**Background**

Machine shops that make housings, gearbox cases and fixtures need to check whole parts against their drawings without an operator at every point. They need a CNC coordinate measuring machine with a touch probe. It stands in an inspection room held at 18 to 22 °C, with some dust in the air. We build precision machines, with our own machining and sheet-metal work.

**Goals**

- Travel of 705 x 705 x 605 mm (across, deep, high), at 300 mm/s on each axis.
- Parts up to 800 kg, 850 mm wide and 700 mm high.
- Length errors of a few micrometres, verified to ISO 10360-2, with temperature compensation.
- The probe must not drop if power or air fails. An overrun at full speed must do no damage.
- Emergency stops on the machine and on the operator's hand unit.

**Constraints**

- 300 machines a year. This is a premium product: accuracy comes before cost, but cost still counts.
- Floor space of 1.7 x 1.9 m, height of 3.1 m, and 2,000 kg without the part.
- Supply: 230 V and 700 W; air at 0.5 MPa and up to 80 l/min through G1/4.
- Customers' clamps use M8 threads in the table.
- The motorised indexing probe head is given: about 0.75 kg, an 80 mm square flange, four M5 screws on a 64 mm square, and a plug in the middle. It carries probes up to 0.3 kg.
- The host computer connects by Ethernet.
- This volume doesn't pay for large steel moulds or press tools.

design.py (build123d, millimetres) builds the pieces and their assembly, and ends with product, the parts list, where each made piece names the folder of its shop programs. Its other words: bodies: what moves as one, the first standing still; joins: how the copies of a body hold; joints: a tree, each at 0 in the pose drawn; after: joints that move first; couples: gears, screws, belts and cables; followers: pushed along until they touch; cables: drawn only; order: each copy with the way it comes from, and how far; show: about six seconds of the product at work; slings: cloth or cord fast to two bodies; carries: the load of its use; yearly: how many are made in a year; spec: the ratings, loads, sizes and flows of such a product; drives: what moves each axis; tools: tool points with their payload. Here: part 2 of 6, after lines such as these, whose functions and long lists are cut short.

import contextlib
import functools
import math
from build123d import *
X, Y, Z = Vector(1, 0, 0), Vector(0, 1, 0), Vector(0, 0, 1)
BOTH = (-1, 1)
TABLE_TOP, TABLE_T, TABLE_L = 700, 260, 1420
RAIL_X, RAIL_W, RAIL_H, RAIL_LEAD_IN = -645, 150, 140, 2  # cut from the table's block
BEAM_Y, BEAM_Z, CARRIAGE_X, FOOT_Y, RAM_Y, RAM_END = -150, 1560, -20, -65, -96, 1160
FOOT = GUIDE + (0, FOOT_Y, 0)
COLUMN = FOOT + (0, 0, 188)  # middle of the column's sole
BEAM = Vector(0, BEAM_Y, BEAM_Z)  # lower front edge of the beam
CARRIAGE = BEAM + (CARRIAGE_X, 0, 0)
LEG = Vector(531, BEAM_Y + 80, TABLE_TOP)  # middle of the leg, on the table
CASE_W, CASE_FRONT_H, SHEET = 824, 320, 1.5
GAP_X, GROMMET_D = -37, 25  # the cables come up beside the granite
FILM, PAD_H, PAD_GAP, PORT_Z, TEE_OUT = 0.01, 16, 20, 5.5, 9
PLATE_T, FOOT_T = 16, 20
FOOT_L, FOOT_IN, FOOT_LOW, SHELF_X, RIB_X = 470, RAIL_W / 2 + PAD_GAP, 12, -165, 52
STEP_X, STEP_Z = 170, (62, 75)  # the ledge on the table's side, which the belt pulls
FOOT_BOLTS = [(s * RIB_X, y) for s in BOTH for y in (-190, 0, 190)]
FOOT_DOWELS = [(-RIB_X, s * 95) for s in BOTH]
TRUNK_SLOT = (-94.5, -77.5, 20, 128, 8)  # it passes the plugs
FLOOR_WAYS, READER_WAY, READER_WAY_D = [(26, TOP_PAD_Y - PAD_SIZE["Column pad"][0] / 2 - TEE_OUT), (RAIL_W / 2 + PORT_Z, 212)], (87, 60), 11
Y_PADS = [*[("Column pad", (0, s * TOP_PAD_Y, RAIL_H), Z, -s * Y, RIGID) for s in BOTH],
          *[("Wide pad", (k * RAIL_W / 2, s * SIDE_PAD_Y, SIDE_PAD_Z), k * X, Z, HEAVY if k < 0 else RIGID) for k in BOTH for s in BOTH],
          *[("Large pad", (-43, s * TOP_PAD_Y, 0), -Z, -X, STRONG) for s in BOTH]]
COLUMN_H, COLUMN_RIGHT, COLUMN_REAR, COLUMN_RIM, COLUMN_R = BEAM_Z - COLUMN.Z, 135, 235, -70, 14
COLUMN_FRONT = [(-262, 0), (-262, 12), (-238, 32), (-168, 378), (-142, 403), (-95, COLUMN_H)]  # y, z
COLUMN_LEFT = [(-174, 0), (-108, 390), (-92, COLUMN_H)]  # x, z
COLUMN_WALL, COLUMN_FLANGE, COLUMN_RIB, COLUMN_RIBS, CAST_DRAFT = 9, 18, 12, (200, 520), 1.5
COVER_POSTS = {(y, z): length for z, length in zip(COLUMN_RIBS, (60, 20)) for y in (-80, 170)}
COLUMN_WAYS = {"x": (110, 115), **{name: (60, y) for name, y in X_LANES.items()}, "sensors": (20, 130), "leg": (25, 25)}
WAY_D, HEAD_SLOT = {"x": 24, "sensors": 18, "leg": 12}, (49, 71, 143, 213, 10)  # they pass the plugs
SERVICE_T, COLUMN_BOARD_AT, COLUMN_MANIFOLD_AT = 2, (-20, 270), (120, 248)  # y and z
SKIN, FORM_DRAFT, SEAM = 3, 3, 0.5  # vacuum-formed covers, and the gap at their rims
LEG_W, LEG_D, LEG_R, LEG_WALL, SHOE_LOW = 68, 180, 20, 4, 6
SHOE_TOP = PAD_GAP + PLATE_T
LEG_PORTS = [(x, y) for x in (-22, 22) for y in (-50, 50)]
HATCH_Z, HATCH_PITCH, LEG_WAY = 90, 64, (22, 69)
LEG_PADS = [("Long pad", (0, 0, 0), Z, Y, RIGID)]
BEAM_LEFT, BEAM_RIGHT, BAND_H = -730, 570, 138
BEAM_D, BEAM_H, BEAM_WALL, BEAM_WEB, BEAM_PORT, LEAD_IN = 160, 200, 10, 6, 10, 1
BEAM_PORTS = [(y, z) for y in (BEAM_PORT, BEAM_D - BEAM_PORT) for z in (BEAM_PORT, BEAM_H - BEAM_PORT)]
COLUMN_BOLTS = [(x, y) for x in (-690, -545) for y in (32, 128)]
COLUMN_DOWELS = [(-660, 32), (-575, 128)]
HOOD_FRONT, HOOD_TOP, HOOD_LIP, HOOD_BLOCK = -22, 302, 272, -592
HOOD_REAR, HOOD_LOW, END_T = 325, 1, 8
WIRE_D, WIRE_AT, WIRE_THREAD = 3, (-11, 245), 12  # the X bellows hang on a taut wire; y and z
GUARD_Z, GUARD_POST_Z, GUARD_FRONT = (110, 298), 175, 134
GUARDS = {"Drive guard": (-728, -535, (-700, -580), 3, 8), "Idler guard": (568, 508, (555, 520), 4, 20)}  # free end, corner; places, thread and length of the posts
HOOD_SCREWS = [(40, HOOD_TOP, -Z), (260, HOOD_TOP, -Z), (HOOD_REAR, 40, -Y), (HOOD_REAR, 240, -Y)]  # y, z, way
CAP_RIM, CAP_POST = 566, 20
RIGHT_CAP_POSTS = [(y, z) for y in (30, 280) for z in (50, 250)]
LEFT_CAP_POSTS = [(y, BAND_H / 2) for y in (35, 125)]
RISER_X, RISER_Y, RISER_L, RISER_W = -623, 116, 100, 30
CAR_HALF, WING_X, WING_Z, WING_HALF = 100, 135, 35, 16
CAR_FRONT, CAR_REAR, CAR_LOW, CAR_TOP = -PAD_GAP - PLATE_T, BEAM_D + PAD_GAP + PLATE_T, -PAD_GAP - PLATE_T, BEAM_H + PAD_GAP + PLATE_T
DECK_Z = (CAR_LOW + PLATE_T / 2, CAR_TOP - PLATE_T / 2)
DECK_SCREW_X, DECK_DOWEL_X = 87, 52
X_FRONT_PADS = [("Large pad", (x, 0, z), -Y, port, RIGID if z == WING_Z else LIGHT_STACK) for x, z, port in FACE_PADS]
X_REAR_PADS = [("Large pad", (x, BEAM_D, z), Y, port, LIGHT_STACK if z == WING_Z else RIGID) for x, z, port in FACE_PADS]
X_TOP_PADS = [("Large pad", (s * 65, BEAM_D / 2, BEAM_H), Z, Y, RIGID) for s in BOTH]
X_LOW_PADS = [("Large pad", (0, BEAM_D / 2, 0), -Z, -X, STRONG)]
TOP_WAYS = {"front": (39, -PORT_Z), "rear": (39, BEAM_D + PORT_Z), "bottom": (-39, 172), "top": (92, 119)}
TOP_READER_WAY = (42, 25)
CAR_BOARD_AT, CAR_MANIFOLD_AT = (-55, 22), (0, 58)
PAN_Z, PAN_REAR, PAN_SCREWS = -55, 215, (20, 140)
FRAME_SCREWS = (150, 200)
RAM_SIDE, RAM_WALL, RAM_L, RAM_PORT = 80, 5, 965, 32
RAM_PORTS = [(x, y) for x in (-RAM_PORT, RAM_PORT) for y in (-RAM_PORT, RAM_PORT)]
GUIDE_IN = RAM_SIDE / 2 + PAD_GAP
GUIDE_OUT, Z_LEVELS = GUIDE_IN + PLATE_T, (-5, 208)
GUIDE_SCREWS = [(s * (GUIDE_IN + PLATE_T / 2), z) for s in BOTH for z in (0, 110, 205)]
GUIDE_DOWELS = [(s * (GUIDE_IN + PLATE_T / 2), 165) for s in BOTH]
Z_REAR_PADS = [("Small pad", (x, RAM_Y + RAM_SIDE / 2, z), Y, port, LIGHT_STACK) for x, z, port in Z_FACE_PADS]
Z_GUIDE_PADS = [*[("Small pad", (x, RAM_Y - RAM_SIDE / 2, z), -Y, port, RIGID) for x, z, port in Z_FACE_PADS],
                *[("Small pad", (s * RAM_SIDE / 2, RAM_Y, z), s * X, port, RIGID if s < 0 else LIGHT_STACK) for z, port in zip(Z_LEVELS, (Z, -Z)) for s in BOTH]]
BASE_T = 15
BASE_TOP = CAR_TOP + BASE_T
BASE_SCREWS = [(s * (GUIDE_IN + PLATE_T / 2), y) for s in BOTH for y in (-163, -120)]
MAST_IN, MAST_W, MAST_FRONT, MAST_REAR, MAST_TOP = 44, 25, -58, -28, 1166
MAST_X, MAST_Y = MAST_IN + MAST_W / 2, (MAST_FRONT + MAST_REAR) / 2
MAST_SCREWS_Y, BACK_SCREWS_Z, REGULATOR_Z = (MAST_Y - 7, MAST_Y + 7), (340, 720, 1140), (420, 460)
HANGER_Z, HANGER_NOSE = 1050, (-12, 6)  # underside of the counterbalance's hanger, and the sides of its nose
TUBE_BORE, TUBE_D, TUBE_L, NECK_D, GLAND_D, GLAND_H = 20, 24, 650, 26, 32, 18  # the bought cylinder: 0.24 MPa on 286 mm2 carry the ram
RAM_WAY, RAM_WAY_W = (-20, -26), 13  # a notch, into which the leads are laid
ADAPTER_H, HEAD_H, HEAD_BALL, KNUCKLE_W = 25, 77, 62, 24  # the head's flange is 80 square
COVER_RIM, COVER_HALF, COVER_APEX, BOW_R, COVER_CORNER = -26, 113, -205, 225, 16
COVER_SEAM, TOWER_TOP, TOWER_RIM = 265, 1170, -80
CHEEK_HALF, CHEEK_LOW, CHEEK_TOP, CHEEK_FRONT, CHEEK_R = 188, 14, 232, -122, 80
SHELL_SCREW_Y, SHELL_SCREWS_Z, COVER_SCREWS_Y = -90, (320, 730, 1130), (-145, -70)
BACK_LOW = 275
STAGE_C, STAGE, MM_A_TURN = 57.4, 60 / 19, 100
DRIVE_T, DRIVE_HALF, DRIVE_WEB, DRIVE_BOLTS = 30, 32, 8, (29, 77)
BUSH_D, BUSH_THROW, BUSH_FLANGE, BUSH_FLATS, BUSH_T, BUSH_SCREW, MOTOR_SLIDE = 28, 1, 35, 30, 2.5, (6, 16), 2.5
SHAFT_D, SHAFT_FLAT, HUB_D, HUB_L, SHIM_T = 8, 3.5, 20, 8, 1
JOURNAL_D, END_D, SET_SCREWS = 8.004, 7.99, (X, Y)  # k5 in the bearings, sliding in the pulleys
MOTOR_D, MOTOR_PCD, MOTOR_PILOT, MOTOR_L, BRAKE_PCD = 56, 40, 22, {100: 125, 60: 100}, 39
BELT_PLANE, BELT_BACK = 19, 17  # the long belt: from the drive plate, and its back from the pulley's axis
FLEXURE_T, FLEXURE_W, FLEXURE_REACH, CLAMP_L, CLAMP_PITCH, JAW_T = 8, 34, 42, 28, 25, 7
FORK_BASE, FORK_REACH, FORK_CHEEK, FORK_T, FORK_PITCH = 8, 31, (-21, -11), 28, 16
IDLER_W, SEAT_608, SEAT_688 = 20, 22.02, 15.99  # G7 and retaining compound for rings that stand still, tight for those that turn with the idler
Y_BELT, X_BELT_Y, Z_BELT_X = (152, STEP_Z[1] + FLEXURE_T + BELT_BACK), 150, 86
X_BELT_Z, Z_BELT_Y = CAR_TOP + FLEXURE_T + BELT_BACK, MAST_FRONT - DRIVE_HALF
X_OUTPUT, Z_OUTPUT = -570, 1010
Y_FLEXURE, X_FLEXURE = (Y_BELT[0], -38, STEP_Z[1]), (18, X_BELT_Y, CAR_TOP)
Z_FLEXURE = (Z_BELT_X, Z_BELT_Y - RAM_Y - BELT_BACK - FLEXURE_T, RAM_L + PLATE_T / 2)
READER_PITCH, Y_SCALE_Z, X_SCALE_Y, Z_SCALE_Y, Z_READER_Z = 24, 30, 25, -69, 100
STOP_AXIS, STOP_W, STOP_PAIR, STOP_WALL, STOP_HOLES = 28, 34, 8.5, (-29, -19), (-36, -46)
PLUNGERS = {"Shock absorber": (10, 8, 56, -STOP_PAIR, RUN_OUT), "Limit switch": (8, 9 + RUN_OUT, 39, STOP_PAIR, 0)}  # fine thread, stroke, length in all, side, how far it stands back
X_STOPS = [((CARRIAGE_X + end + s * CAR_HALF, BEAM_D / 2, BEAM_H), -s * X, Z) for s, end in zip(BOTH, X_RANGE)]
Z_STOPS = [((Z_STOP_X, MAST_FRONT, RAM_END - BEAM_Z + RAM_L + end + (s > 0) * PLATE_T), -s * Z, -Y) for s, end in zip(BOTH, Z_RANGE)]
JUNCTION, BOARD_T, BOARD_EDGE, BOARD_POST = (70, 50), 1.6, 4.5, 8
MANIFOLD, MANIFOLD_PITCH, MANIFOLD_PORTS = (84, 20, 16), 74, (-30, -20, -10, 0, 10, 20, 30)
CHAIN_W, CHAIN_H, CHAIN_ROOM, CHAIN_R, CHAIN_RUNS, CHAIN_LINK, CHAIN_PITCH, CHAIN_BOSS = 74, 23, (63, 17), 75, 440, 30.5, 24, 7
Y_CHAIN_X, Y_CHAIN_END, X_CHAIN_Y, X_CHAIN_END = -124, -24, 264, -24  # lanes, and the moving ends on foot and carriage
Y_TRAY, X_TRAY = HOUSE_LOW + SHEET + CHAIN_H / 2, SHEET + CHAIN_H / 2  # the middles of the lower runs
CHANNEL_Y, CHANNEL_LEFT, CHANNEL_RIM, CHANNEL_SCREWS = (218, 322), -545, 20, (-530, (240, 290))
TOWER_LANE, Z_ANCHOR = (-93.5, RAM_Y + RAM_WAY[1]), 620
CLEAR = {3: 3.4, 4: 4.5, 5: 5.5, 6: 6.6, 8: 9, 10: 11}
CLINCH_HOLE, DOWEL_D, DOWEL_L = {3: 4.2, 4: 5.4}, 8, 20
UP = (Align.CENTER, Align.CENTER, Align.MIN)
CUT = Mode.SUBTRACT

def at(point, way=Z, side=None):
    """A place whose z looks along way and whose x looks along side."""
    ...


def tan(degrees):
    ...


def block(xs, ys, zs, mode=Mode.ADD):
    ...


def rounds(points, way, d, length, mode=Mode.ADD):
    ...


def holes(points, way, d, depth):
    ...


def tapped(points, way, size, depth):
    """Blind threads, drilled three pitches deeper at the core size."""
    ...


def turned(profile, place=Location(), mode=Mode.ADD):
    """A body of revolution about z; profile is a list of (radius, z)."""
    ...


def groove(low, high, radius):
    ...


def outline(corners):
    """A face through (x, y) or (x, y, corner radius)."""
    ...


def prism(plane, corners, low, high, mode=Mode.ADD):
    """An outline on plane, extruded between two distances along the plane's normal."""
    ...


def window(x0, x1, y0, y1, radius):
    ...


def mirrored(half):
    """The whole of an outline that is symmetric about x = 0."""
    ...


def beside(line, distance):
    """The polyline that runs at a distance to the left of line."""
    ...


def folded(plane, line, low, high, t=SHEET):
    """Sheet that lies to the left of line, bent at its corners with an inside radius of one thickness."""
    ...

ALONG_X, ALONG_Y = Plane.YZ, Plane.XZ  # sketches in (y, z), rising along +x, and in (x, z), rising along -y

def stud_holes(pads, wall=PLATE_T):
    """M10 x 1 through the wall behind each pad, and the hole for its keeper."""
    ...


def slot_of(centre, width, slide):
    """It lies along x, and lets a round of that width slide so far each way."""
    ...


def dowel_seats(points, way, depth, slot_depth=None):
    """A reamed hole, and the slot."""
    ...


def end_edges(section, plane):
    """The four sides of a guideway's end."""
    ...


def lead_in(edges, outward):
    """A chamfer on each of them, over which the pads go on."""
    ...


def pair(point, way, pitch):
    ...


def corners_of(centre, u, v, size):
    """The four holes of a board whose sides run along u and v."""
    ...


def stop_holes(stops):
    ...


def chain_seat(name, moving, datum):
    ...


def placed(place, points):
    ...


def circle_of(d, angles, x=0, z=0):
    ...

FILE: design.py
def make_manifold():
    length, width, height = MANIFOLD
    with BuildPart() as manifold:
        Box(length, width, height, align=UP)
        holes([(length / 2, 0, 7)], -X, 4.2, length)  # gallery
        for s in BOTH:
            holes([(s * length / 2, 0, 7)], -s * X, 5, 6)
        holes([(x, 0, height) for x in MANIFOLD_PORTS], -Z, 4.2, height - 7.5)
        holes([(x, 0, height) for x in MANIFOLD_PORTS], -Z, 5, 5)
        holes(MANIFOLD_SCREWS, -Z, CLEAR[3], height)
    return manifold.part


MANIFOLD_SCREWS = [(s * MANIFOLD_PITCH / 2, s * 6, MANIFOLD[2]) for s in BOTH]

# ======================================================================== bridge
FOOT_OUT, FOOT_DECK, FOOT_RIB = FOOT_IN + FOOT_T, RAIL_H + PAD_GAP, COLUMN.Z - FOOT.Z
FOOT_SECTION = [(FOOT_IN, FOOT_LOW, 1), (FOOT_OUT, FOOT_LOW, 1), (FOOT_OUT, STEP_Z[0], 2), (STEP_X, STEP_Z[0], 1), (STEP_X, STEP_Z[1], 1), (FOOT_OUT, STEP_Z[1], 2), (FOOT_OUT, FOOT_DECK + FOOT_T, 2),
                *[(s * RIB_X + dx, z, 1) for s in (1, -1) for dx, z in ((13, FOOT_DECK + FOOT_T), (13, FOOT_RIB), (-13, FOOT_RIB), (-13, FOOT_DECK + FOOT_T))],
                (-FOOT_OUT, FOOT_DECK + FOOT_T, 2), (-FOOT_OUT, -PAD_GAP, 2), (SHELF_X, -PAD_GAP, 1), (SHELF_X, -PAD_GAP - FOOT_T, 1),
                (-PAD_GAP, -PAD_GAP - FOOT_T, 1), (-PAD_GAP, -PAD_GAP, 1), (-FOOT_IN, -PAD_GAP, 1), (-FOOT_IN, FOOT_DECK, 1), (FOOT_IN, FOOT_DECK, 1)]
Y_READER = (FOOT_IN, 0, Y_SCALE_Z)
SHELF_Z, Y_CHAIN_TOP = -PAD_GAP - FOOT_T, Y_TRAY + 2 * CHAIN_R + CHAIN_H / 2 + CHAIN_BOSS
BRACKET_SCREWS = pair((Y_CHAIN_X, -84, SHELF_Z), X, 50)
BRACKET_LINE = [(-95, SHELF_Z - SHEET), (-70, SHELF_Z - SHEET), (-70, Y_CHAIN_TOP), (Y_CHAIN_END + CHAIN_LINK, Y_CHAIN_TOP)]


def make_chain_bracket():
    with BuildPart() as bracket:
        folded(ALONG_X, BRACKET_LINE, Y_CHAIN_X - CHAIN_W / 2, Y_CHAIN_X + CHAIN_W / 2)
        holes(BRACKET_SCREWS, -Z, CLEAR[4], SHEET)
        holes(chain_seat("Y chain", True, FOOT), Z, CLEAR[4], SHEET)
    return bracket.part


def make_column_foot():
    with BuildPart() as foot:
        prism(ALONG_Y, FOOT_SECTION, -FOOT_L / 2, FOOT_L / 2)
        stud_holes(Y_PADS, FOOT_T)
        holes([(x, y, FOOT_DECK) for x, y in FOOT_BOLTS], Z, CLEAR[10], FOOT_RIB - FOOT_DECK)
        holes([(x, y, FOOT_RIB) for x, y in FOOT_DOWELS], -Z, DOWEL_D, FOOT_RIB - FOOT_DECK)
        holes([(x, y, FOOT_DECK) for x, y in FLOOR_WAYS + [(-FLOOR_WAYS[1][0], FLOOR_WAYS[1][1])]], Z, 7, FOOT_T)
        holes([(*READER_WAY, FOOT_DECK)], Z, READER_WAY_D, FOOT_T)
        for z in (FOOT_DECK, SHELF_Z):
            prism(Plane.XY, window(*TRUNK_SLOT), z, z + FOOT_T, CUT)
        holes(pair(Y_FLEXURE, X, CLAMP_PITCH), -Z, 4, STEP_Z[1] - STEP_Z[0])
        tapped(BRACKET_SCREWS, Z, 4, 10)
        holes(pair(Y_READER, Y, READER_PITCH), X, CLEAR[3], FOOT_T)
    return foot.part


def column_stations(inset, past):
    """The front line of the column, moved inward, and run on past its ends."""
    (y0, z0), *line, (y1, z1) = beside(COLUMN_FRONT, -inset)
    lean = (y1 - line[-1][0]) / (z1 - line[-1][1])
    return [(y0, -past), *line, (y1 + lean * (COLUMN_H + past - z1), COLUMN_H + past)]


def column_section(y, z, x0, x1, inset, draft, radius):
    """A level cut through the casting or its cover: open at x0, closed at x1, narrowing away from the rim."""
    lean0, lean1 = (tan(draft) * (x - COLUMN_RIM) * math.copysign(1, x1 - x0) for x in (x0, x1))
    rear = COLUMN_REAR - inset
    corners = [(x0, y + lean0), (x1, y + lean1, radius), (x1, rear - lean1, radius), (x0, rear - lean0)]
    return Pos(0, 0, z) * outline(corners)


def column_body(inset, past, x0=COLUMN_RIM, stations=None):
    return Solid.make_loft([column_section(y, z, x0, COLUMN_RIGHT - inset, inset, CAST_DRAFT, COLUMN_R - inset + 3 * bool(inset)).outer_wire()
                            for y, z in stations or column_stations(inset, past)], ruled=True)


@functools.cache
def column_bays():
    """Three rooms, open to the left, between the floor, two ribs and the head."""
    _, _, (ankle, _), *upper = column_stations(COLUMN_WALL, 1)
    room = column_body(COLUMN_WALL, 1, COLUMN_RIM - 5, [(ankle - 5, 0), *upper])  # the toe is solid
    levels = [COLUMN_FLANGE, *[z + s * COLUMN_RIB / 2 for z in COLUMN_RIBS for s in BOTH], COLUMN_H - COLUMN_FLANGE]
    lean = tan(CAST_DRAFT) * (COLUMN_RIGHT - COLUMN_RIM)
    sides = [outline([(COLUMN_RIM, low), (COLUMN_RIGHT, low + lean), (COLUMN_RIGHT, high - lean), (COLUMN_RIM, high)]) for low, high in zip(levels[::2], levels[1::2])]
    bays = [(Solid.extrude(ALONG_Y.offset(-300) * side, -Y * 600) & room).solid() for side in sides]
    return [bay.fillet(4, [e for f in bay.faces() if abs(f.normal_at().Z) > 0.99 for e in f.edges() if e.center().X > COLUMN_RIM + 1]) for bay in bays]


def on_column(points):
    """Points given about the beam, on the column's head."""
    return [BEAM + (x, y, 0) - COLUMN for x, y in points]


SOLE_DOWELS, SOLE_SLOT_DEPTH = [(x, y, 0) for x, y in FOOT_DOWELS], DOWEL_L / 2 + 2


def make_column():
    with BuildPart() as column:
        add(column_body(0, 0))
        add(column_bays(), mode=CUT)
        through = COLUMN_FLANGE + 8
        holes([(x, y, 0) for x, y in FOOT_BOLTS], Z, 10, through)
        dowel_seats(SOLE_DOWELS, Z, through, SOLE_SLOT_DEPTH)
        holes([(0, p[1], 0) for _, p, *_ in Y_PADS[:2]], Z, 25, through)  # to the studs of the top pads
        holes([(x, y, 0) for x, y in FLOOR_WAYS], Z, 7, through)
        holes([(*READER_WAY, 0)], Z, READER_WAY_D, through)
        holes(on_column(COLUMN_BOLTS), -Z, 10, through)
        holes(on_column(COLUMN_DOWELS), -Z, DOWEL_D, through)
        for name, d in WAY_D.items():
            holes([(*COLUMN_WAYS[name], COLUMN_H)], -Z, d, through)
        prism(Plane.XY, window(*HEAD_SLOT), COLUMN_H - through, COLUMN_H, CUT)
        tapped([(COLUMN_RIM, y, z) for y, z in COVER_POSTS], X, 5, 12)
        tapped(on_column([(CHANNEL_SCREWS[0], y) for y in CHANNEL_SCREWS[1]]), -Z, 5, 11)
    return column.part


def column_left(z):
    (x0, z0), (x1, z1) = COLUMN_LEFT[:2] if z < COLUMN_LEFT[1][1] else COLUMN_LEFT[1:]
    return x0 + (x1 - x0) * (z - z0) / (z1 - z0)


def column_cover_body(inset, past, back=0):
    """The flared left side of the column, with a dimple for each screw."""
    with BuildPart(mode=Mode.PRIVATE) as body:
        add(Solid.make_loft([column_section(y, z, COLUMN_RIM + back, column_left(z) + inset, inset, FORM_DRAFT, COLUMN_R - inset).outer_wire()
                             for y, z in column_stations(inset, past)], ruled=True))
        for (y, z), length in COVER_POSTS.items():
            land = COLUMN_RIM - SERVICE_T - length - SKIN + inset
            turned([(0, 0), (9 + 0.4 * inset, 0), (29 + 0.4 * inset, 20), (0, 20)], at((land, y, z), -X), CUT)
    return body.part


def make_column_cover():
    with BuildPart() as cover:
        add(column_cover_body(0, -SEAM, -SEAM))
        add(column_cover_body(SKIN, 1, 1), mode=CUT)
        holes([(COLUMN_RIM - SERVICE_T - length, y, z) for (y, z), length in COVER_POSTS.items()], -X, CLEAR[5], SKIN)
    return cover.part


SERVICE_X = COLUMN_RIM - SERVICE_T
COLUMN_BOARD = at((SERVICE_X, *COLUMN_BOARD_AT), -X, -Y)
COLUMN_MANIFOLD = at((SERVICE_X, *COLUMN_MANIFOLD_AT), -X, -Z)


SERVICE_NUTS = placed(COLUMN_BOARD, corners_of((0, 0, 0), X, Y, JUNCTION)) + placed(COLUMN_MANIFOLD, [(x, y, 0) for x, y, _ in MANIFOLD_SCREWS])


def make_service_plate():
    with BuildPart() as plate:
        prism(ALONG_X, window(-95, 185, COLUMN_RIBS[0] - 12, COLUMN_RIBS[1] + 12, 6), SERVICE_X, COLUMN_RIM)
        holes([(SERVICE_X, y, z) for y, z in COVER_POSTS], X, CLEAR[5], SERVICE_T)
        holes(SERVICE_NUTS, X, CLINCH_HOLE[3], SERVICE_T)
    return plate.part


LEG_H = BEAM_Z - TABLE_TOP
HATCH_SCREWS = pair((-LEG_W / 2, 0, HATCH_Z), Y, HATCH_PITCH)


def leg_outline(inset):
    return window(-LEG_W / 2 + inset, LEG_W / 2 - inset, -LEG_D / 2 + inset, LEG_D / 2 - inset, LEG_R - inset)


def leg_section():
    with BuildSketch(mode=Mode.PRIVATE) as section:
        add(outline(leg_outline(0)))
        add(outline(leg_outline(LEG_WALL)), mode=CUT)
        with Locations(*[(x + math.copysign(2, x), y) for x, y in LEG_PORTS]):
            RectangleRounded(19, 15, 4)  # screw ports
    return section.face()


def make_leg():
    with BuildPart() as leg:
        extrude(Pos(0, 0, SHOE_TOP) * leg_section(), LEG_H - SHOE_TOP, dir=Z)
        tapped([(x, y, SHOE_TOP) for x, y in LEG_PORTS], Z, 8, 18)
        tapped([(x, y, LEG_H) for x, y in LEG_PORTS], -Z, 8, 18)
        prism(ALONG_X, window(-24, 24, HATCH_Z - 35, HATCH_Z + 35, 8), -LEG_W / 2, LEG_WALL - LEG_W / 2, CUT)  # to the pad's stud
        holes(HATCH_SCREWS, X, 4, LEG_WALL)
    return leg.part


def make_leg_hatch():
    with BuildPart() as hatch:
        prism(Plane.XY, window(-40, 40, -42, 42, 5), 0, SHEET)
        holes(pair((0, 0, 0), X, HATCH_PITCH), Z, CLEAR[4], SHEET)
    return hatch.part


SHOE_SINK = 8.5


def make_leg_shoe():
    with BuildPart() as shoe:
        prism(Plane.XY, leg_outline(0), SHOE_LOW, SHOE_TOP)
        prism(Plane.XY, leg_outline(LEG_WALL - 1), SHOE_LOW, PAD_GAP, CUT)  # the skirt hides the pad
        stud_holes(LEG_PADS)
        holes([(x, y, PAD_GAP) for x, y in LEG_PORTS], Z, CLEAR[8], PLATE_T)
        holes([(x, y, PAD_GAP) for x, y in LEG_PORTS], Z, 14, SHOE_SINK)
        holes([(*LEG_WAY, PAD_GAP)], Z, 7, PLATE_T)
    return shoe.part


LEG_BOLTS = [(LEG.X + x, LEG.Y - BEAM_Y + y) for x, y in LEG_PORTS]
BEAM_WAYS = [(COLUMN.X + COLUMN_WAYS["leg"][0], COLUMN.Y - BEAM_Y + COLUMN_WAYS["leg"][1]), (LEG.X, 110)]
RISER_SCREWS = pair((RISER_X, RISER_Y, BEAM_H), X, RISER_L - 16)


def beam_section():
    """Two cells, with a screw port in each corner; y and z."""
    with BuildSketch(mode=Mode.PRIVATE) as section:
        add(outline(window(0, BEAM_D, 0, BEAM_H, 2)))
        for edge, s in ((0, 1), (BEAM_D, -1)):
            wall, port, web = edge + s * BEAM_WALL, edge + s * 2 * BEAM_PORT, BEAM_D / 2 - s * BEAM_WEB / 2
            low, high = BEAM_WALL, BEAM_H - BEAM_WALL
            add(outline([(port, low, 2), (web, low, 4), (web, high, 4), (port, high, 2), (port, high - 10, 3), (wall, high - 10, 2), (wall, low + 10, 2), (port, low + 10, 3)]), mode=CUT)
    return section.face()


BEAM_END = end_edges(beam_section(), ALONG_X.offset(BEAM_RIGHT))
BEAM_DOWELS = [(x, y, 0) for x, y in COLUMN_DOWELS]


def make_beam():
    with BuildPart() as beam:
        extrude(ALONG_X.offset(BEAM_LEFT) * beam_section(), BEAM_RIGHT - BEAM_LEFT, dir=X)
        lead_in(BEAM_END, X)
        tapped([(BEAM_LEFT, y, z) for y, z in BEAM_PORTS], X, 6, 14)
        tapped([(BEAM_RIGHT, y, z) for y, z in BEAM_PORTS], -X, 6, 14)
        holes([(x, y, 0) for x, y in COLUMN_BOLTS], Z, CLEAR[10], BEAM_WALL)
        holes([(x, y, 0) for x, y in LEG_BOLTS], Z, CLEAR[8], BEAM_WALL)
        dowel_seats(BEAM_DOWELS, Z, BEAM_WALL)
        holes([(x, y, 0) for x, y in BEAM_WAYS], Z, 12, BEAM_WALL)
        holes([(x, y, BEAM_H) for x, y in COLUMN_BOLTS], -Z, 18, BEAM_WALL)  # the bolts go in through the top
        holes([(x, y, BEAM_H) for x, y in LEG_BOLTS], -Z, 15, BEAM_WALL)
        holes(RISER_SCREWS, -Z, 6, BEAM_WALL)
        holes(SCREEN_SCREWS, -Z, 4, BEAM_WALL)
        for name, row in GUARDS.items():
            holes(guard_posts(name), -Y, row[3], BEAM_WALL)
        tapped(stop_holes(X_STOPS), -Z, 5, BEAM_WALL - 0.5)
    return beam.part


RISER_H = X_BELT_Z - DRIVE_HALF - BEAM_H


def make_drive_riser():
    with BuildPart() as riser:
        Box(RISER_L, RISER_W, RISER_H, align=UP)
        screws_at = pair((0, 0, RISER_H), X, RISER_L - 16)
        holes(screws_at, -Z, CLEAR[6], RISER_H)
        holes(screws_at, -Z, 11, 8)
        holes([(X_OUTPUT - u - RISER_X, 0, RISER_H) for u in DRIVE_BOLTS], -Z, 6, RISER_H)
    return riser.part


def end_plate(posts):
    """It lies from x = 0 to END_T and carries the hood."""
    front, rear, top = HOOD_FRONT + SHEET, HOOD_REAR - SHEET, HOOD_TOP - SHEET
    prism(ALONG_X, [(0, 0), (rear, 0, 3), (rear, top, 3), (front, top, 3), (front, BAND_H, 3), (0, BAND_H, 3)], 0, END_T)
    holes([(0, y, z) for y, z in BEAM_PORTS], X, CLEAR[6], END_T)
    holes([(0, y, z) for y, z in posts], X, 4, END_T)
    for y, z, way in HOOD_SCREWS:
        tapped([Vector(END_T / 2, y, z) + way * SHEET], way, 4, 10)


def make_left_end_plate():
    with BuildPart() as plate:
        end_plate(LEFT_CAP_POSTS)
        holes([(0, *WIRE_AT)], X, WIRE_D, END_T)  # M3
    return plate.part


def make_right_end_plate():
    with BuildPart() as plate:
        end_plate(RIGHT_CAP_POSTS)
        prism(ALONG_X, window(185, 260, 30, 270, 15), 0, END_T, CUT)
        holes(pair((0, X_BELT_Y, X_BELT_Z), Z, FORK_PITCH), X, CLEAR[5], END_T)
        holes([(0, *WIRE_AT)], X, CLEAR[3], END_T)
        block((0, END_T), (CHANNEL_Y[0], HOOD_REAR), (0, SHEET), CUT)  # the chain's channel passes under it
        tapped([(END_T / 2, y, SHEET) for y in CHANNEL_SCREWS[1]], Z, 4, 10)
    return plate.part


HOOD_LINE = [(HOOD_REAR, HOOD_LOW), (HOOD_REAR, HOOD_TOP), (HOOD_FRONT, HOOD_TOP), (HOOD_FRONT, BAND_H)]
HOOD_ENDS = (BEAM_LEFT - END_T, BEAM_RIGHT + END_T)
HOOD_POINTS = [(Vector(x, y, z), way) for x in (BEAM_LEFT - END_T / 2, BEAM_RIGHT + END_T / 2) for y, z, way in HOOD_SCREWS]


def make_beam_hood():
    with BuildPart() as hood:
        folded(ALONG_X, HOOD_LINE, HOOD_ENDS[0] - 2, HOOD_ENDS[1] + 2)
        prism(ALONG_Y, window(HOOD_BLOCK, HOOD_ENDS[1] + 20, 0, HOOD_LIP, 3), 0, -HOOD_FRONT, CUT)  # the bellows' window
        for point, way in HOOD_POINTS:
            holes([point], way, CLEAR[4], SHEET)
    return hood.part


CHANNEL_LINE = [(CHANNEL_Y[0], CHANNEL_RIM), (CHANNEL_Y[0], 0), (CHANNEL_Y[1], 0), (CHANNEL_Y[1], CHANNEL_RIM)]


def make_chain_channel():
    """It spans from the column's head to the right end plate."""
    with BuildPart() as channel:
        folded(ALONG_X, CHANNEL_LINE, CHANNEL_LEFT, HOOD_ENDS[1])
        for y in CHANNEL_Y:
            block((CAP_RIM - 2, HOOD_ENDS[1]), (y - 5, y + 5), (0, CHANNEL_RIM), CUT)
        holes([(CHANNEL_SCREWS[0], y, 0) for y in CHANNEL_SCREWS[1]], Z, CLEAR[5], SHEET)
        holes([(BEAM_RIGHT + END_T / 2, y, 0) for y in CHANNEL_SCREWS[1]], Z, CLEAR[4], SHEET)
        holes(chain_seat("X chain", False, BEAM), -Z, CLEAR[4], SHEET)
    return channel.part


def guard_line(name):
    end, corner, _, _, gap = GUARDS[name]
    return [(end, BEAM_D + gap), (corner, BEAM_D + gap), (corner, GUARD_FRONT)][::1 if end < corner else -1]


def guard_posts(name):
    return [Vector(x, BEAM_D, GUARD_POST_Z) for x in GUARDS[name][2]]


def belt_guard(name):
    """It keeps fingers from the nip where the X belt meets its wheel."""
    _, corner, _, size, gap = GUARDS[name]
    with BuildPart() as guard:
        folded(Plane.XY, guard_line(name), *GUARD_Z)
        block((corner - 4, corner + 4), (0, BEAM_D + 1), (GUARD_Z[0], BEAM_H + 4), CUT)
        for s in BOTH:  # the belt's two runs
            block((corner - 4, corner + 4), (0, BEAM_D + 1), (X_BELT_Z + s * (BELT_BACK - 7), X_BELT_Z + s * (BELT_BACK + 3)), CUT)
        holes([p + Y * gap for p in guard_posts(name)], Y, CLEAR[size], SHEET)
    return guard.part


SCREEN_X = GUARDS["Drive guard"][1]
SCREEN_LINE = [(SCREEN_X, GUARD_Z[1]), (SCREEN_X, BEAM_H), (SCREEN_X + 20, BEAM_H)]
SCREEN_SCREWS, SCREEN_WAY = [Vector(SCREEN_X + 12, y, BEAM_H) for y in (45, 110)], (SCREEN_X, 41, X_BELT_Z)


def make_drive_screen():
    """It shuts the X reduction off from the carriage's slot, between the drive guard and the front of the hood."""
    with BuildPart() as screen:
        folded(ALONG_Y, SCREEN_LINE, 1 - GUARD_FRONT, -HOOD_FRONT - 4)
        block((SCREEN_X - 1, SCREEN_X + 21), (HOOD_FRONT, 0), (BEAM_H - 1, HOOD_LIP + 2), CUT)  # a tongue is left over the bellows
        holes(SCREEN_SCREWS, Z, CLEAR[4], SHEET)
        holes([SCREEN_WAY], X, GROMMET_D, SHEET)
    return screen.part


def make_drive_guard():
    return belt_guard("Drive guard")


def make_idler_guard():
    return belt_guard("Idler guard")


WIRE_L = HOOD_ENDS[1] - HOOD_ENDS[0] + 4


def make_bellows_wire():
    with BuildPart() as wire:
        Cylinder(WIRE_D / 2, WIRE_L, align=UP)
    return wire.part


def tray(ys, zs, depth, corner, edge, inset, back=0):
    """A drafted boss that rises along x from 0: the outside of a formed cap, or, inset, its inside."""
    grow = tan(FORM_DRAFT) * back - inset
    with BuildPart(mode=Mode.PRIVATE) as boss:
        with BuildSketch(ALONG_X.offset(-back)):
            with Locations((sum(ys) / 2, sum(zs) / 2)):
                RectangleRounded(ys[1] - ys[0] + 2 * grow, zs[1] - zs[0] + 2 * grow, corner + grow)
        extrude(amount=back + depth - inset, taper=FORM_DRAFT)
        fillet(boss.edges().group_by(Axis.X)[-1], edge - inset)
    return boss.part


RIGHT_CAP = ((HOOD_FRONT - 4, HOOD_REAR + 7), (-7, HOOD_TOP + 7), HOOD_ENDS[1] + CAP_POST + SKIN - CAP_RIM, 12, 8)
LEFT_CAP = ((-6, BEAM_D + 6), (0, BAND_H), CAP_POST + SKIN - SEAM, 9, 7)


def formed_cap(shape, posts):
    with BuildPart() as cap:
        add(tray(*shape, 0))
        add(tray(*shape, SKIN, 1), mode=CUT)
        holes([(shape[2], y, z) for y, z in posts], -X, CLEAR[4], SKIN)
    return cap.part


def make_right_cap():
    return formed_cap(RIGHT_CAP, RIGHT_CAP_POSTS)


def make_left_cap():
    return formed_cap(LEFT_CAP, LEFT_CAP_POSTS)


# ======================================================================== carriage
def face_plate(y):
    """The front or rear wall of the carriage, from y rearward, with a wing for each outer pad."""
    low, high = WING_Z - WING_HALF, WING_Z + WING_HALF
    wing = [(CAR_HALF, low, 9), (WING_X, low, 12), (WING_X, high, 12), (CAR_HALF, high, 9)]
    prism(ALONG_Y, mirrored([(CAR_HALF, CAR_LOW, 2), *wing, (CAR_HALF, CAR_TOP, 2)]), -y - PLATE_T, -y)
    holes([(s * DECK_SCREW_X, y, z) for s in BOTH for z in DECK_Z], Y, CLEAR[6], PLATE_T)
    holes([(s * DECK_DOWEL_X, y, z) for s, z in zip(BOTH, DECK_Z[::-1])], Y, DOWEL_D, PLATE_T)
    prism(ALONG_Y, window(-40, 40, 35, 125, 15), -y - PLATE_T, -y, CUT)


FRONT_DOWELS = [(x, CAR_FRONT, z) for x, z in GUIDE_DOWELS]


def make_front_plate():
    with BuildPart() as plate:
        face_plate(CAR_FRONT)
        stud_holes(X_FRONT_PADS + Z_REAR_PADS)
        holes([(x, CAR_FRONT, z) for x, z in GUIDE_SCREWS], Y, CLEAR[6], PLATE_T)
        dowel_seats(FRONT_DOWELS, Y, PLATE_T)
        for s in BOTH:
            tapped([(s * CAR_HALF, CAR_FRONT + PLATE_T / 2, z) for z in FRAME_SCREWS], -s * X, 4, 10)
    return plate.part


ARM_SCREWS = pair((-40, CAR_REAR, 202), X, 40)


def make_rear_plate():
    with BuildPart() as plate:
        face_plate(CAR_REAR - PLATE_T)
        stud_holes(X_REAR_PADS)
        holes(ARM_SCREWS, -Y, 4, PLATE_T)
    return plate.part


def deck(z, dowel_side):
    """The top or bottom of the carriage, centred on z."""
    block((-CAR_HALF, CAR_HALF), (-PAD_GAP, BEAM_D + PAD_GAP), (z - PLATE_T / 2, z + PLATE_T / 2))
    for y, way in ((-PAD_GAP, Y), (BEAM_D + PAD_GAP, -Y)):
        tapped([(s * DECK_SCREW_X, y, z) for s in BOTH], way, 6, 16)
        holes([(dowel_side * DECK_DOWEL_X, y, z)], way, DOWEL_D, 12)


X_READER = (0, X_SCALE_Y, BEAM_H + PAD_GAP)
CAR_BOARD, CAR_MANIFOLD = at((*CAR_BOARD_AT, CAR_TOP), Z, X), at((*CAR_MANIFOLD_AT, CAR_TOP), Z, X)


def make_top_plate():
    with BuildPart() as plate:
        deck(DECK_Z[1], -1)
        stud_holes(X_TOP_PADS)
        holes([(x, y, CAR_TOP) for x, y in TOP_WAYS.values()], -Z, 7, PLATE_T)
        holes([(*TOP_READER_WAY, CAR_TOP)], -Z, READER_WAY_D, PLATE_T)
        holes(pair(X_READER, X, READER_PITCH), Z, CLEAR[3], PLATE_T)
        holes(pair(X_FLEXURE, Y, CLAMP_PITCH), -Z, 4, PLATE_T)
        tapped(placed(CAR_BOARD, corners_of((0, 0, 0), X, Y, JUNCTION)) + placed(CAR_MANIFOLD, [(x, y, 0) for x, y, _ in MANIFOLD_SCREWS]), -Z, 3, 7)
    return plate.part


def make_bottom_plate():
    with BuildPart() as plate:
        deck(DECK_Z[0], 1)
        stud_holes(X_LOW_PADS)
        for s in BOTH:
            prism(Plane.XY, window(s * 55 - 25, s * 55 + 25, 15, 145, 15), CAR_LOW, CAR_LOW + PLATE_T, CUT)
            tapped([(s * CAR_HALF, y, DECK_Z[0]) for y in PAN_SCREWS], -s * X, 4, 10)
    return plate.part


GUIDE_FRONT = RAM_Y - GUIDE_OUT
GUIDE_SECTION = mirrored([(GUIDE_IN, RAM_Y - GUIDE_IN, 2), (GUIDE_IN, CAR_FRONT), (GUIDE_OUT, CAR_FRONT), (GUIDE_OUT, GUIDE_FRONT, 3)])
Z_READER = (-GUIDE_IN, Z_SCALE_Y, Z_READER_Z)
GUIDE_WINDOW = window(-42, 42, 30, 178, 15)

def make_ram_guide():
    with BuildPart() as guide:
        prism(Plane.XY, GUIDE_SECTION, CAR_LOW, CAR_TOP)
        stud_holes(Z_GUIDE_PADS)
        tapped([(x, CAR_FRONT, z) for x, z in GUIDE_SCREWS], -Y, 6, 16)
        holes(FRONT_DOWELS, -Y, DOWEL_D, 12)
        tapped([(x, y, CAR_TOP) for x, y in BASE_SCREWS], -Z, 6, 17)
        holes(pair(Z_READER, Z, READER_PITCH), -X, CLEAR[3], PLATE_T)
        prism(ALONG_Y, GUIDE_WINDOW, -GUIDE_FRONT - PLATE_T, -GUIDE_FRONT, CUT)
    return guide.part


def make_bellows_frame():
    with BuildPart() as frame:
        prism(ALONG_X, [(CAR_FRONT, BAND_H + 2, 2), (-2, BAND_H + 2, 2), (-2, HOOD_LIP - 2, 2), (COVER_RIM + 1, HOOD_LIP - 2, 2), (COVER_RIM + 1, CHEEK_TOP - 8, 2), (CAR_FRONT, CHEEK_TOP - 8, 2)], 0, SHEET)
        holes([(0, CAR_FRONT + PLATE_T / 2, z) for z in FRAME_SCREWS], X, CLEAR[4], SHEET)
        holes([(0, *WIRE_AT)], X, 2 * WIRE_D, SHEET)
    return frame.part


X_CHAIN_TOP = X_TRAY + 2 * CHAIN_R + CHAIN_H / 2 + CHAIN_BOSS
ARM_LINE = [(CAR_REAR, 215), (CAR_REAR, X_CHAIN_TOP), (X_CHAIN_Y + CHAIN_W / 2, X_CHAIN_TOP)]


def make_cable_arm():
    with BuildPart() as arm:
        folded(ALONG_X, ARM_LINE, -70, -10)
        holes(ARM_SCREWS, Y, CLEAR[4], SHEET)
        holes(chain_seat("X chain", True, CARRIAGE), Z, CLEAR[4], SHEET)
    return arm.part


PAN_LINE = [(-CAR_HALF - SHEET, -PAD_GAP), (-CAR_HALF - SHEET, PAN_Z), (CAR_HALF + SHEET, PAN_Z), (CAR_HALF + SHEET, -PAD_GAP)]


def make_carriage_pan():
    with BuildPart() as pan:
        folded(ALONG_Y, PAN_LINE, -PAN_REAR, -COVER_RIM - 1)
        for s in BOTH:
            holes([(s * CAR_HALF, y, DECK_Z[0]) for y in PAN_SCREWS], s * X, CLEAR[4], SHEET)
    return pan.part


# ======================================================================== tower
def cover_half(y, inset=0):
    """Half the width of the carriage's and tower's covers, which narrow toward the front by their draft."""
    return COVER_HALF - tan(FORM_DRAFT) * (COVER_RIM - y) - inset / math.cos(math.radians(FORM_DRAFT))


def cover_screws(ys, zs, s):
    """Points on the outside of the covers' side s, and the way in."""
    return [Vector(s * cover_half(y), y, z) for y in ys for z in zs], Vector(-s, tan(FORM_DRAFT), 0).normalized()


MAST_POINTS = [(s * MAST_X, y, CAR_TOP) for s in BOTH for y in MAST_SCREWS_Y]
MAST_SINK, BASE_MID = 6.5, CAR_TOP + BASE_T / 2


def make_tower_base():
    with BuildPart() as base:
        prism(Plane.XY, mirrored([(cover_half(COVER_RIM, SKIN), COVER_RIM), (cover_half(-155, SKIN), -155), (88, GUIDE_FRONT)]), CAR_TOP, BASE_TOP)
        prism(Plane.XY, mirrored([(MAST_IN - 1, CAR_FRONT + 2, 9), (MAST_IN - 1, MAST_FRONT - 1, 3), (GUIDE_IN, MAST_FRONT - 1, 9), (GUIDE_IN, RAM_Y - GUIDE_IN, 9)]), CAR_TOP, BASE_TOP, CUT)
        holes([(x, y, CAR_TOP) for x, y in BASE_SCREWS] + MAST_POINTS, Z, CLEAR[6], BASE_T)
        holes(MAST_POINTS, Z, 11, MAST_SINK)
        holes(pair((Z_BELT_X, Z_BELT_Y, CAR_TOP), Y, FORK_PITCH), Z, CLEAR[5], BASE_T)
        for s in BOTH:
            points, way = cover_screws(COVER_SCREWS_Y, [BASE_MID], s)
            tapped([p + way * SKIN for p in points], way, 4, 9)
    return base.part


HANGER_MID = HANGER_Z + PLATE_T / 2
ANCHOR_POSTS, ANCHOR_X = [(-MAST_IN - MAST_W, y, Z_ANCHOR - 10) for y in MAST_SCREWS_Y], -MAST_IN - MAST_W - 20


def make_loop_anchor():
    """The fixed end of the loop that feeds the ram is tied to it."""
    with BuildPart() as anchor:
        prism(ALONG_X, window(TOWER_LANE[1] - 17, MAST_REAR - 2, Z_ANCHOR - 20, Z_ANCHOR, 3), ANCHOR_X - SHEET, ANCHOR_X)
        holes([(ANCHOR_X, y, z) for _, y, z in ANCHOR_POSTS], -X, CLEAR[4], SHEET)
        holes([(ANCHOR_X, TOWER_LANE[1] + y, Z_ANCHOR - 10) for y in (-11, 8)], -X, 4, SHEET)  # for a cable tie
    return anchor.part


def mast(s):
    x = s * MAST_X
    block((x - MAST_W / 2, x + MAST_W / 2), (MAST_FRONT, MAST_REAR), (BASE_TOP, MAST_TOP))
    tapped([(x, y, BASE_TOP) for y in MAST_SCREWS_Y], Z, 6, 14)
    tapped([(x, MAST_Y, MAST_TOP)], -Z, 4, 10)
    tapped([(x, MAST_REAR, z) for z in BACK_SCREWS_Z], -Y, 4, 10)
    holes([(x - MAST_W / 2, y, HANGER_MID) for y in MAST_SCREWS_Y], X, CLEAR[5], MAST_W)


def make_left_mast():
    with BuildPart() as bar:
        mast(-1)
        tapped(stop_holes(Z_STOPS), Y, 5, 10)
        tapped([(-MAST_IN - MAST_W, MAST_Y, z) for z in REGULATOR_Z] + ANCHOR_POSTS, X, 4, 10)
    return bar.part


def make_right_mast():
    with BuildPart() as bar:
        mast(1)
        holes([(Z_BELT_X - BELT_PLANE - DRIVE_T / 2, MAST_FRONT, Z_OUTPUT + u) for u in DRIVE_BOLTS], Y, 6, MAST_REAR - MAST_FRONT)
    return bar.part


def make_rod_hanger():
    (left, right), front, rear, tip = HANGER_NOSE, MAST_FRONT + 1, MAST_REAR - 1, RAM_Y - 9
    with BuildPart() as hanger:
        prism(Plane.XY, [(MAST_IN, rear, 1), (-MAST_IN, rear, 1), (-MAST_IN, front, 1), (left, front, 7), (left, tip, 5), (right, tip, 5), (right, front, 7), (MAST_IN, front, 1)], HANGER_Z, HANGER_Z + PLATE_T)
        holes([(0, RAM_Y, HANGER_Z)], Z, CLEAR[4], PLATE_T)
        for s in BOTH:
            tapped([(s * MAST_IN, y, HANGER_MID) for y in MAST_SCREWS_Y], -s * X, 5, 12)
    return hanger.part


BACK_Y, BACK_LAP = MAST_REAR + SHEET, TOWER_RIM - 18
BACK_LINE = [(cover_half(y, SKIN) * s, y) for s, y in ((1, BACK_LAP), (1, BACK_Y), (-1, BACK_Y), (-1, BACK_LAP))]
BACK_POINTS = [(s * MAST_X, BACK_Y, z) for s in BOTH for z in BACK_SCREWS_Z]
BACK_TOP = MAST_TOP - 12


def make_tower_back():
    with BuildPart() as back:
        folded(Plane.XY, BACK_LINE, BACK_LOW, MAST_TOP)
        block((-COVER_HALF, COVER_HALF), (BACK_LAP - 1, TOWER_RIM + 1), (BACK_TOP, MAST_TOP), CUT)  # under the shell's rounded top
        holes(BACK_POINTS, -Y, CLEAR[4], SHEET)
        for s in BOTH:
            points, way = cover_screws([SHELL_SCREW_Y], SHELL_SCREWS_Z, s)
            holes([p + way * SKIN for p in points], way, CLINCH_HOLE[4], SHEET)
    return back.part


def make_tower_lid():
    with BuildPart() as lid:
        prism(Plane.XY, mirrored([(cover_half(BACK_Y, SKIN), BACK_Y, 3), (cover_half(TOWER_RIM, SKIN), TOWER_RIM + 0.5, 1)]), 0, SHEET)
        holes([(s * MAST_X, MAST_Y, 0) for s in BOTH], Z, CLEAR[4], SHEET)
    return lid.part


def bowed(inset, rear, low, high, closed):
    """The bowed section of carriage and tower between two heights; the end that closed names (1: top) is drafted and rounded."""
    with BuildPart(mode=Mode.PRIVATE) as body:
        with BuildSketch(Plane.XY.offset(low)) as section:
            Polygon(*mirrored([(cover_half(COVER_APEX, inset), COVER_APEX), (cover_half(rear, inset), rear)]), align=None)
            with Locations((0, COVER_APEX + BOW_R)):
                Circle(BOW_R - inset, mode=Mode.INTERSECT)
            fillet(section.vertices().filter_by(lambda v: v.Y < rear - 50 and abs(v.X) > 50), COVER_CORNER - inset)
        extrude(amount=high - low, dir=Z)
        level = (TOWER_TOP, TOWER_RIM) if closed > 0 else (PAN_Z, COVER_RIM)
        end = Plane((0, level[1], level[0] - closed * inset), z_dir=(0, -tan(FORM_DRAFT), closed))
        split(bisect_by=end, keep=Keep.BOTTOM)
        lid = body.faces().sort_by(Axis.Z)[-1 if closed > 0 else 0]
        fillet(lid.edges().filter_by(lambda e: e.center().Y < rear - 1), 10 - inset)
    return body.part


def tower_body(inset, past=0, back=0):
    return bowed(inset, TOWER_RIM + back, COVER_SEAM + 0.5 - past, TOWER_TOP + 5, 1)


def make_tower_shell():
    with BuildPart() as shell:
        add(tower_body(0))
        add(tower_body(SKIN, 1, 1), mode=CUT)
        for s in BOTH:
            holes(*cover_screws([SHELL_SCREW_Y], SHELL_SCREWS_Z, s), CLEAR[4], SKIN)
    return shell.part


def carriage_body(inset, past=0, back=0):
    """The bowed middle with a rounded cheek on each side."""
    rear, front = COVER_RIM + back, CHEEK_FRONT + inset
    lean = lambda y: tan(FORM_DRAFT) * (COVER_RIM - y) + inset
    with BuildPart(mode=Mode.PRIVATE) as cheeks:
        prism(ALONG_X, [(rear, CHEEK_LOW + lean(rear)), (rear, CHEEK_TOP - lean(rear)), (front, CHEEK_TOP - lean(front), CHEEK_R - inset), (front, CHEEK_LOW + lean(front), CHEEK_R - inset)], -CHEEK_HALF - 5, CHEEK_HALF + 5)
        prism(Plane.XY, mirrored([(CHEEK_HALF - lean(COVER_APEX), COVER_APEX), (CHEEK_HALF - lean(rear + 1), rear + 1)]), 0, COVER_SEAM, Mode.INTERSECT)
        fillet(cheeks.edges().filter_by(lambda e: abs(e.center().X) > COVER_HALF and e.center().Y < rear - 1), 18 - inset)
    with BuildPart(mode=Mode.PRIVATE) as body:
        add(bowed(inset, rear, PAN_Z - 5, COVER_SEAM + past, -1))
        add(cheeks.part)
    return body.part


RAM_NOTCH = window(-RAM_SIDE / 2 - 6, RAM_SIDE / 2 + 6, RAM_Y - RAM_SIDE / 2 - 4, 0, 6)


def make_carriage_cover():
    with BuildPart() as cover:
        add(carriage_body(0))
        add(carriage_body(SKIN, 1, 1), mode=CUT)
        prism(Plane.XY, RAM_NOTCH, PAN_Z - 1, PAN_Z + 12, CUT)
        for s in BOTH:
            holes(*cover_screws(COVER_SCREWS_Y, [BASE_MID], s), CLEAR[4], SKIN)
    return cover.part


# ======================================================================== ram, about RAM
def ram_section():
    inner, port = RAM_SIDE / 2 - RAM_WALL, RAM_PORT - 5
    quarter = [(inner, port, 2), (port, port, 4), (port, inner, 2)]
    with BuildSketch(mode=Mode.PRIVATE) as section:
        RectangleRounded(RAM_SIDE, RAM_SIDE, 1)
        add(outline(mirrored([(x, -y, r) for x, y, r in quarter[::-1]] + quarter)), mode=CUT)
    return section.face()


RAM_NOSE = end_edges(ram_section(), Plane.XY)


def make_ram():
    with BuildPart() as ram:
        extrude(ram_section(), RAM_L, dir=Z)
        lead_in(RAM_NOSE, -Z)
        tapped([(x, y, 0) for x, y in RAM_PORTS], Z, 5, 14)
        tapped([(x, y, RAM_L) for x, y in RAM_PORTS], -Z, 5, 17)
    return ram.part


def make_ram_cap():
    """With a lug for the stops on the left and an arm for the belt on the right."""
    half, arm = RAM_SIDE / 2, Z_FLEXURE[1]
    left, right, end = RAM_WAY[0] - RAM_WAY_W / 2, RAM_WAY[0] + RAM_WAY_W / 2, RAM_WAY[1] + 9
    with BuildPart() as cap:
        prism(Plane.XY, [(-half, -half, 2), (left, -half, 2), (left, end, 6), (right, end, 6), (right, -half, 2), (Z_BELT_X + FLEXURE_W / 2, -half, 3), (Z_BELT_X + FLEXURE_W / 2, arm, 1), (half, arm, 9), (half, half, 2), (-half, half, 2),
                         (-half, 24, 7), (-74, 24, 3), (-74, -4, 3), (-half, -4, 7)], 0, PLATE_T)
        holes([(x, y, 0) for x, y in RAM_PORTS], Z, CLEAR[5], PLATE_T)
        holes([(0, 0, 0)], Z, NECK_D, PLATE_T)  # M26 x 1.5
        holes(pair((Z_BELT_X, arm, PLATE_T / 2), X, CLAMP_PITCH), -Y, 4, half + arm)
    return cap.part


def make_head_adapter():
    with BuildPart() as adapter:
        prism(Plane.XY, window(-RAM_SIDE / 2, RAM_SIDE / 2, -RAM_SIDE / 2, RAM_SIDE / 2, 3), -ADAPTER_H, 0)
        holes([(x, y, 0) for x, y in RAM_PORTS], -Z, CLEAR[5], ADAPTER_H)
        prism(Plane.XY, window(-25, 25, -25, 25, 12), -ADAPTER_H, 0, CUT)  # room for the head's plug
    return adapter.part


# ======================================================================== drives, one design for the three axes
MOTOR_X = 2 * STAGE_C
MOTOR_SCREWS = circle_of(MOTOR_PCD, (45, 135, 225, 315), MOTOR_X)
DRIVE_STEP = MOTOR_X - MOTOR_D / 2 - MOTOR_SLIDE - 1
MOTOR_SLOTS = [slot_of((MOTOR_X, 0), MOTOR_PILOT + 0.1, MOTOR_SLIDE), *[slot_of(p, CLEAR[4], MOTOR_SLIDE) for p in MOTOR_SCREWS]]
BUSH_AT, BEARING_W, BEARING_LAND = (STAGE_C, BUSH_THROW), 7, 19


def bearing_seats(centre, top):
    """For two 608 bearings, each against a shoulder, flush with the drive plate's faces."""
    holes([(*centre, top)], -Z, BEARING_LAND, DRIVE_T + top)
    holes([(*centre, top)], -Z, SEAT_608, BEARING_W + top)
    holes([(*centre, -DRIVE_T)], Z, SEAT_608, BEARING_W)


def make_drive_plate():
    """The output shaft runs along z at the origin; the long belt lies above z = 0 and the motor below."""
    with BuildPart() as plate:
        prism(Plane.XY, window(-22, MOTOR_X + DRIVE_HALF, -DRIVE_HALF, DRIVE_HALF, 4), -DRIVE_T, 0)
        block((DRIVE_STEP, MOTOR_X + DRIVE_HALF), (-DRIVE_HALF, DRIVE_HALF), (-DRIVE_T, -DRIVE_WEB), CUT)
        bearing_seats((0, 0), 0)
        holes([(*BUSH_AT, 0)], -Z, BUSH_D, DRIVE_T)
        holes([(STAGE_C, DRIVE_HALF, -DRIVE_T / 2)], -Y, BUSH_SCREW[0], DRIVE_HALF)
        extrude(MOTOR_SLOTS, DRIVE_WEB, dir=-Z, mode=CUT)
        holes([(x, -DRIVE_HALF, -DRIVE_T / 2) for x in DRIVE_BOLTS], Y, CLEAR[6], 2 * DRIVE_HALF)
    return plate.part


BUSH_R = BUSH_D / 2 - 0.015
BUSH_PROFILE = [(0, -DRIVE_T), (BUSH_R - 0.5, -DRIVE_T), (BUSH_R, 0.5 - DRIVE_T), (BUSH_R, 0), (BUSH_FLANGE / 2, 0), (BUSH_FLANGE / 2, BUSH_T), (0, BUSH_T)]


def make_eccentric_bush():
    """It is turned by a spanner on its flats, and locked by a set screw."""
    with BuildPart() as bush:
        turned(BUSH_PROFILE)
        bearing_seats((0, -BUSH_THROW), BUSH_T)
        for s in BOTH:
            block((s * BUSH_FLATS / 2, s * BUSH_FLANGE), (-BUSH_FLANGE, BUSH_FLANGE), (0, BUSH_T), CUT)
    return bush.part


SHAFT_ENDS = (-DRIVE_T - 27, 27)
SHAFT_PROFILE = [(0, SHAFT_ENDS[0]), (END_D / 2 - 0.5, SHAFT_ENDS[0]), (END_D / 2, SHAFT_ENDS[0] + 0.5), (END_D / 2, SHAFT_ENDS[1] - 0.5), (END_D / 2 - 0.5, SHAFT_ENDS[1]), (0, SHAFT_ENDS[1])]
SHAFT_FLATS = [(SHIM_T + 1, SHIM_T + 7), (-DRIVE_T - SHIM_T - 7, -DRIVE_T - SHIM_T - 1)]


def make_drive_shaft():
    with BuildPart() as shaft:
        turned(SHAFT_PROFILE)
        rounds([(0, 0, 0)], -Z, JOURNAL_D, DRIVE_T)
        for low, high in SHAFT_FLATS:
            with Locations(*[at(way * SHAFT_FLAT + Z * (low + high) / 2, way, Z) for way in SET_SCREWS]):
                Box(high - low, SHAFT_D, SHAFT_D, align=UP, mode=CUT)
    return shaft.part


FORK_NOSE = 11


def make_idler_fork():
    """It has one cheek, so that the endless belt slips on from the side. The axle lies along z at the origin; the tension screws pull toward +x."""
    (low, high), base = FORK_CHEEK, FORK_REACH - FORK_BASE
    with BuildPart() as fork:
        prism(ALONG_Y, [(-FORK_NOSE, low), (FORK_REACH, low), (FORK_REACH, IDLER_W / 2), (base, IDLER_W / 2), (base, high, 4.5), (-FORK_NOSE, high)], -FORK_T / 2, FORK_T / 2)
        holes([(0, 0, low)], Z, SHAFT_D, high - low)
        holes(pair((FORK_REACH, 0, 0), Y, FORK_PITCH), -X, 5, FORK_BASE)
    return fork.part


IDLER_R = 13.2  # it runs on the tips of the belt's teeth
IDLER_PROFILE = [(0, -IDLER_W / 2), (17, -IDLER_W / 2), (17, 1.5 - IDLER_W / 2), (IDLER_R, 1.5 - IDLER_W / 2), (IDLER_R, IDLER_W / 2 - 1.5), (17, IDLER_W / 2 - 1.5), (17, IDLER_W / 2), (0, IDLER_W / 2)]


def make_idler():
    with BuildPart() as wheel:
        turned(IDLER_PROFILE)
        holes([(0, 0, -IDLER_W / 2)], Z, 14, IDLER_W)
        for s in BOTH:  # seats of two 688 bearings
            holes([(0, 0, s * IDLER_W / 2)], -s * Z, SEAT_688, 5)
    return wheel.part


AXLE_R, AXLE_TIGHT, AXLE_COLLAR, AXLE_END = SHAFT_D / 2 - 0.005, SHAFT_D / 2 + 0.02, 5.25, IDLER_W / 2 + 3.5
AXLE_GROOVE = (IDLER_W / 2 + 0.55, IDLER_W / 2 + 1.5, 3.5)
AXLE_PROFILE = [(0, FORK_CHEEK[0]), (AXLE_TIGHT - 0.5, FORK_CHEEK[0]), (AXLE_TIGHT, FORK_CHEEK[0] + 0.5), (AXLE_TIGHT, FORK_CHEEK[1]), (AXLE_COLLAR, FORK_CHEEK[1]), (AXLE_COLLAR, -IDLER_W / 2),
                (AXLE_R, -IDLER_W / 2), (AXLE_R, AXLE_END - 0.5), (AXLE_R - 0.5, AXLE_END), (0, AXLE_END)]


def make_idler_axle():
    with BuildPart() as axle:
        turned(AXLE_PROFILE)
        groove(*AXLE_GROOVE)  # for a DIN 6799 7 clip
    return axle.part


CLAMP_X0, CLAMP_X1, NECK_HALF = FLEXURE_REACH - CLAMP_L / 2, FLEXURE_REACH + CLAMP_L / 2, 4
NECK = (12, CLAMP_X0 - 4, 6)  # from, to, top


def make_belt_flexure():
    """A slim neck passes the belt's thrust to the slide, and little else; at peak thrust it bears 40 MPa."""
    half = FLEXURE_W / 2
    side = [(-8, half, 2), (8, half, 2), (8, NECK_HALF, 4), (CLAMP_X0, NECK_HALF, 4), (CLAMP_X0, half, 2), (CLAMP_X1, half, 2)]
    with BuildPart() as flexure:
        prism(Plane.XY, side + [(x, -y, r) for x, y, r in side[::-1]], 0, FLEXURE_T)
        block((-8, CLAMP_X0), (-half, half), (FLEXURE_T - 1, FLEXURE_T), CUT)
        block(NECK[:2], (-half, half), (NECK[2], FLEXURE_T), CUT)
        block((8, CLAMP_X1), (-half, half), (0, 1), CUT)
        holes(pair((0, 0, 0), Y, CLAMP_PITCH), Z, CLEAR[4], FLEXURE_T)
        holes(pair((FLEXURE_REACH, 0, 0), Y, CLAMP_PITCH), Z, 4, FLEXURE_T)
    return flexure.part


JAW_GROOVES, JAW_GROOVE = range(-10, 11, 5), (4, 2.2)


def make_belt_jaw():
    with BuildPart() as jaw:
        Box(CLAMP_L, FLEXURE_W, JAW_T, align=UP)
        for x in JAW_GROOVES:  # they take five teeth
            block((x - JAW_GROOVE[0] / 2, x + JAW_GROOVE[0] / 2), (-FLEXURE_W, FLEXURE_W), (0, JAW_GROOVE[1]), CUT)
        holes(pair((0, 0, 0), Y, CLAMP_PITCH), Z, CLEAR[4], JAW_T)
    return jaw.part


STOP_FOOT = 8
STOP_SECTION = [(STOP_WALL[1], 0), (STOP_WALL[1], STOP_AXIS + 10, 1), (STOP_WALL[0], STOP_AXIS + 10, 1), (STOP_WALL[0], STOP_FOOT, 2), (STOP_HOLES[1] - 7, STOP_FOOT, 1), (STOP_HOLES[1] - 7, 0)]


def make_stop_block():
    """The origin lies on the seat, under the plungers' tips."""
    with BuildPart() as stop:
        prism(ALONG_Y, STOP_SECTION, -STOP_W / 2, STOP_W / 2)
        holes([(u, 0, 0) for u in STOP_HOLES], Z, CLEAR[5], STOP_FOOT)
        for size, _, _, side, _ in PLUNGERS.values():  # M10 x 1 and M8 x 1
            holes([(STOP_WALL[1], side, STOP_AXIS)], -X, size, STOP_WALL[1] - STOP_WALL[0])
    return stop.part
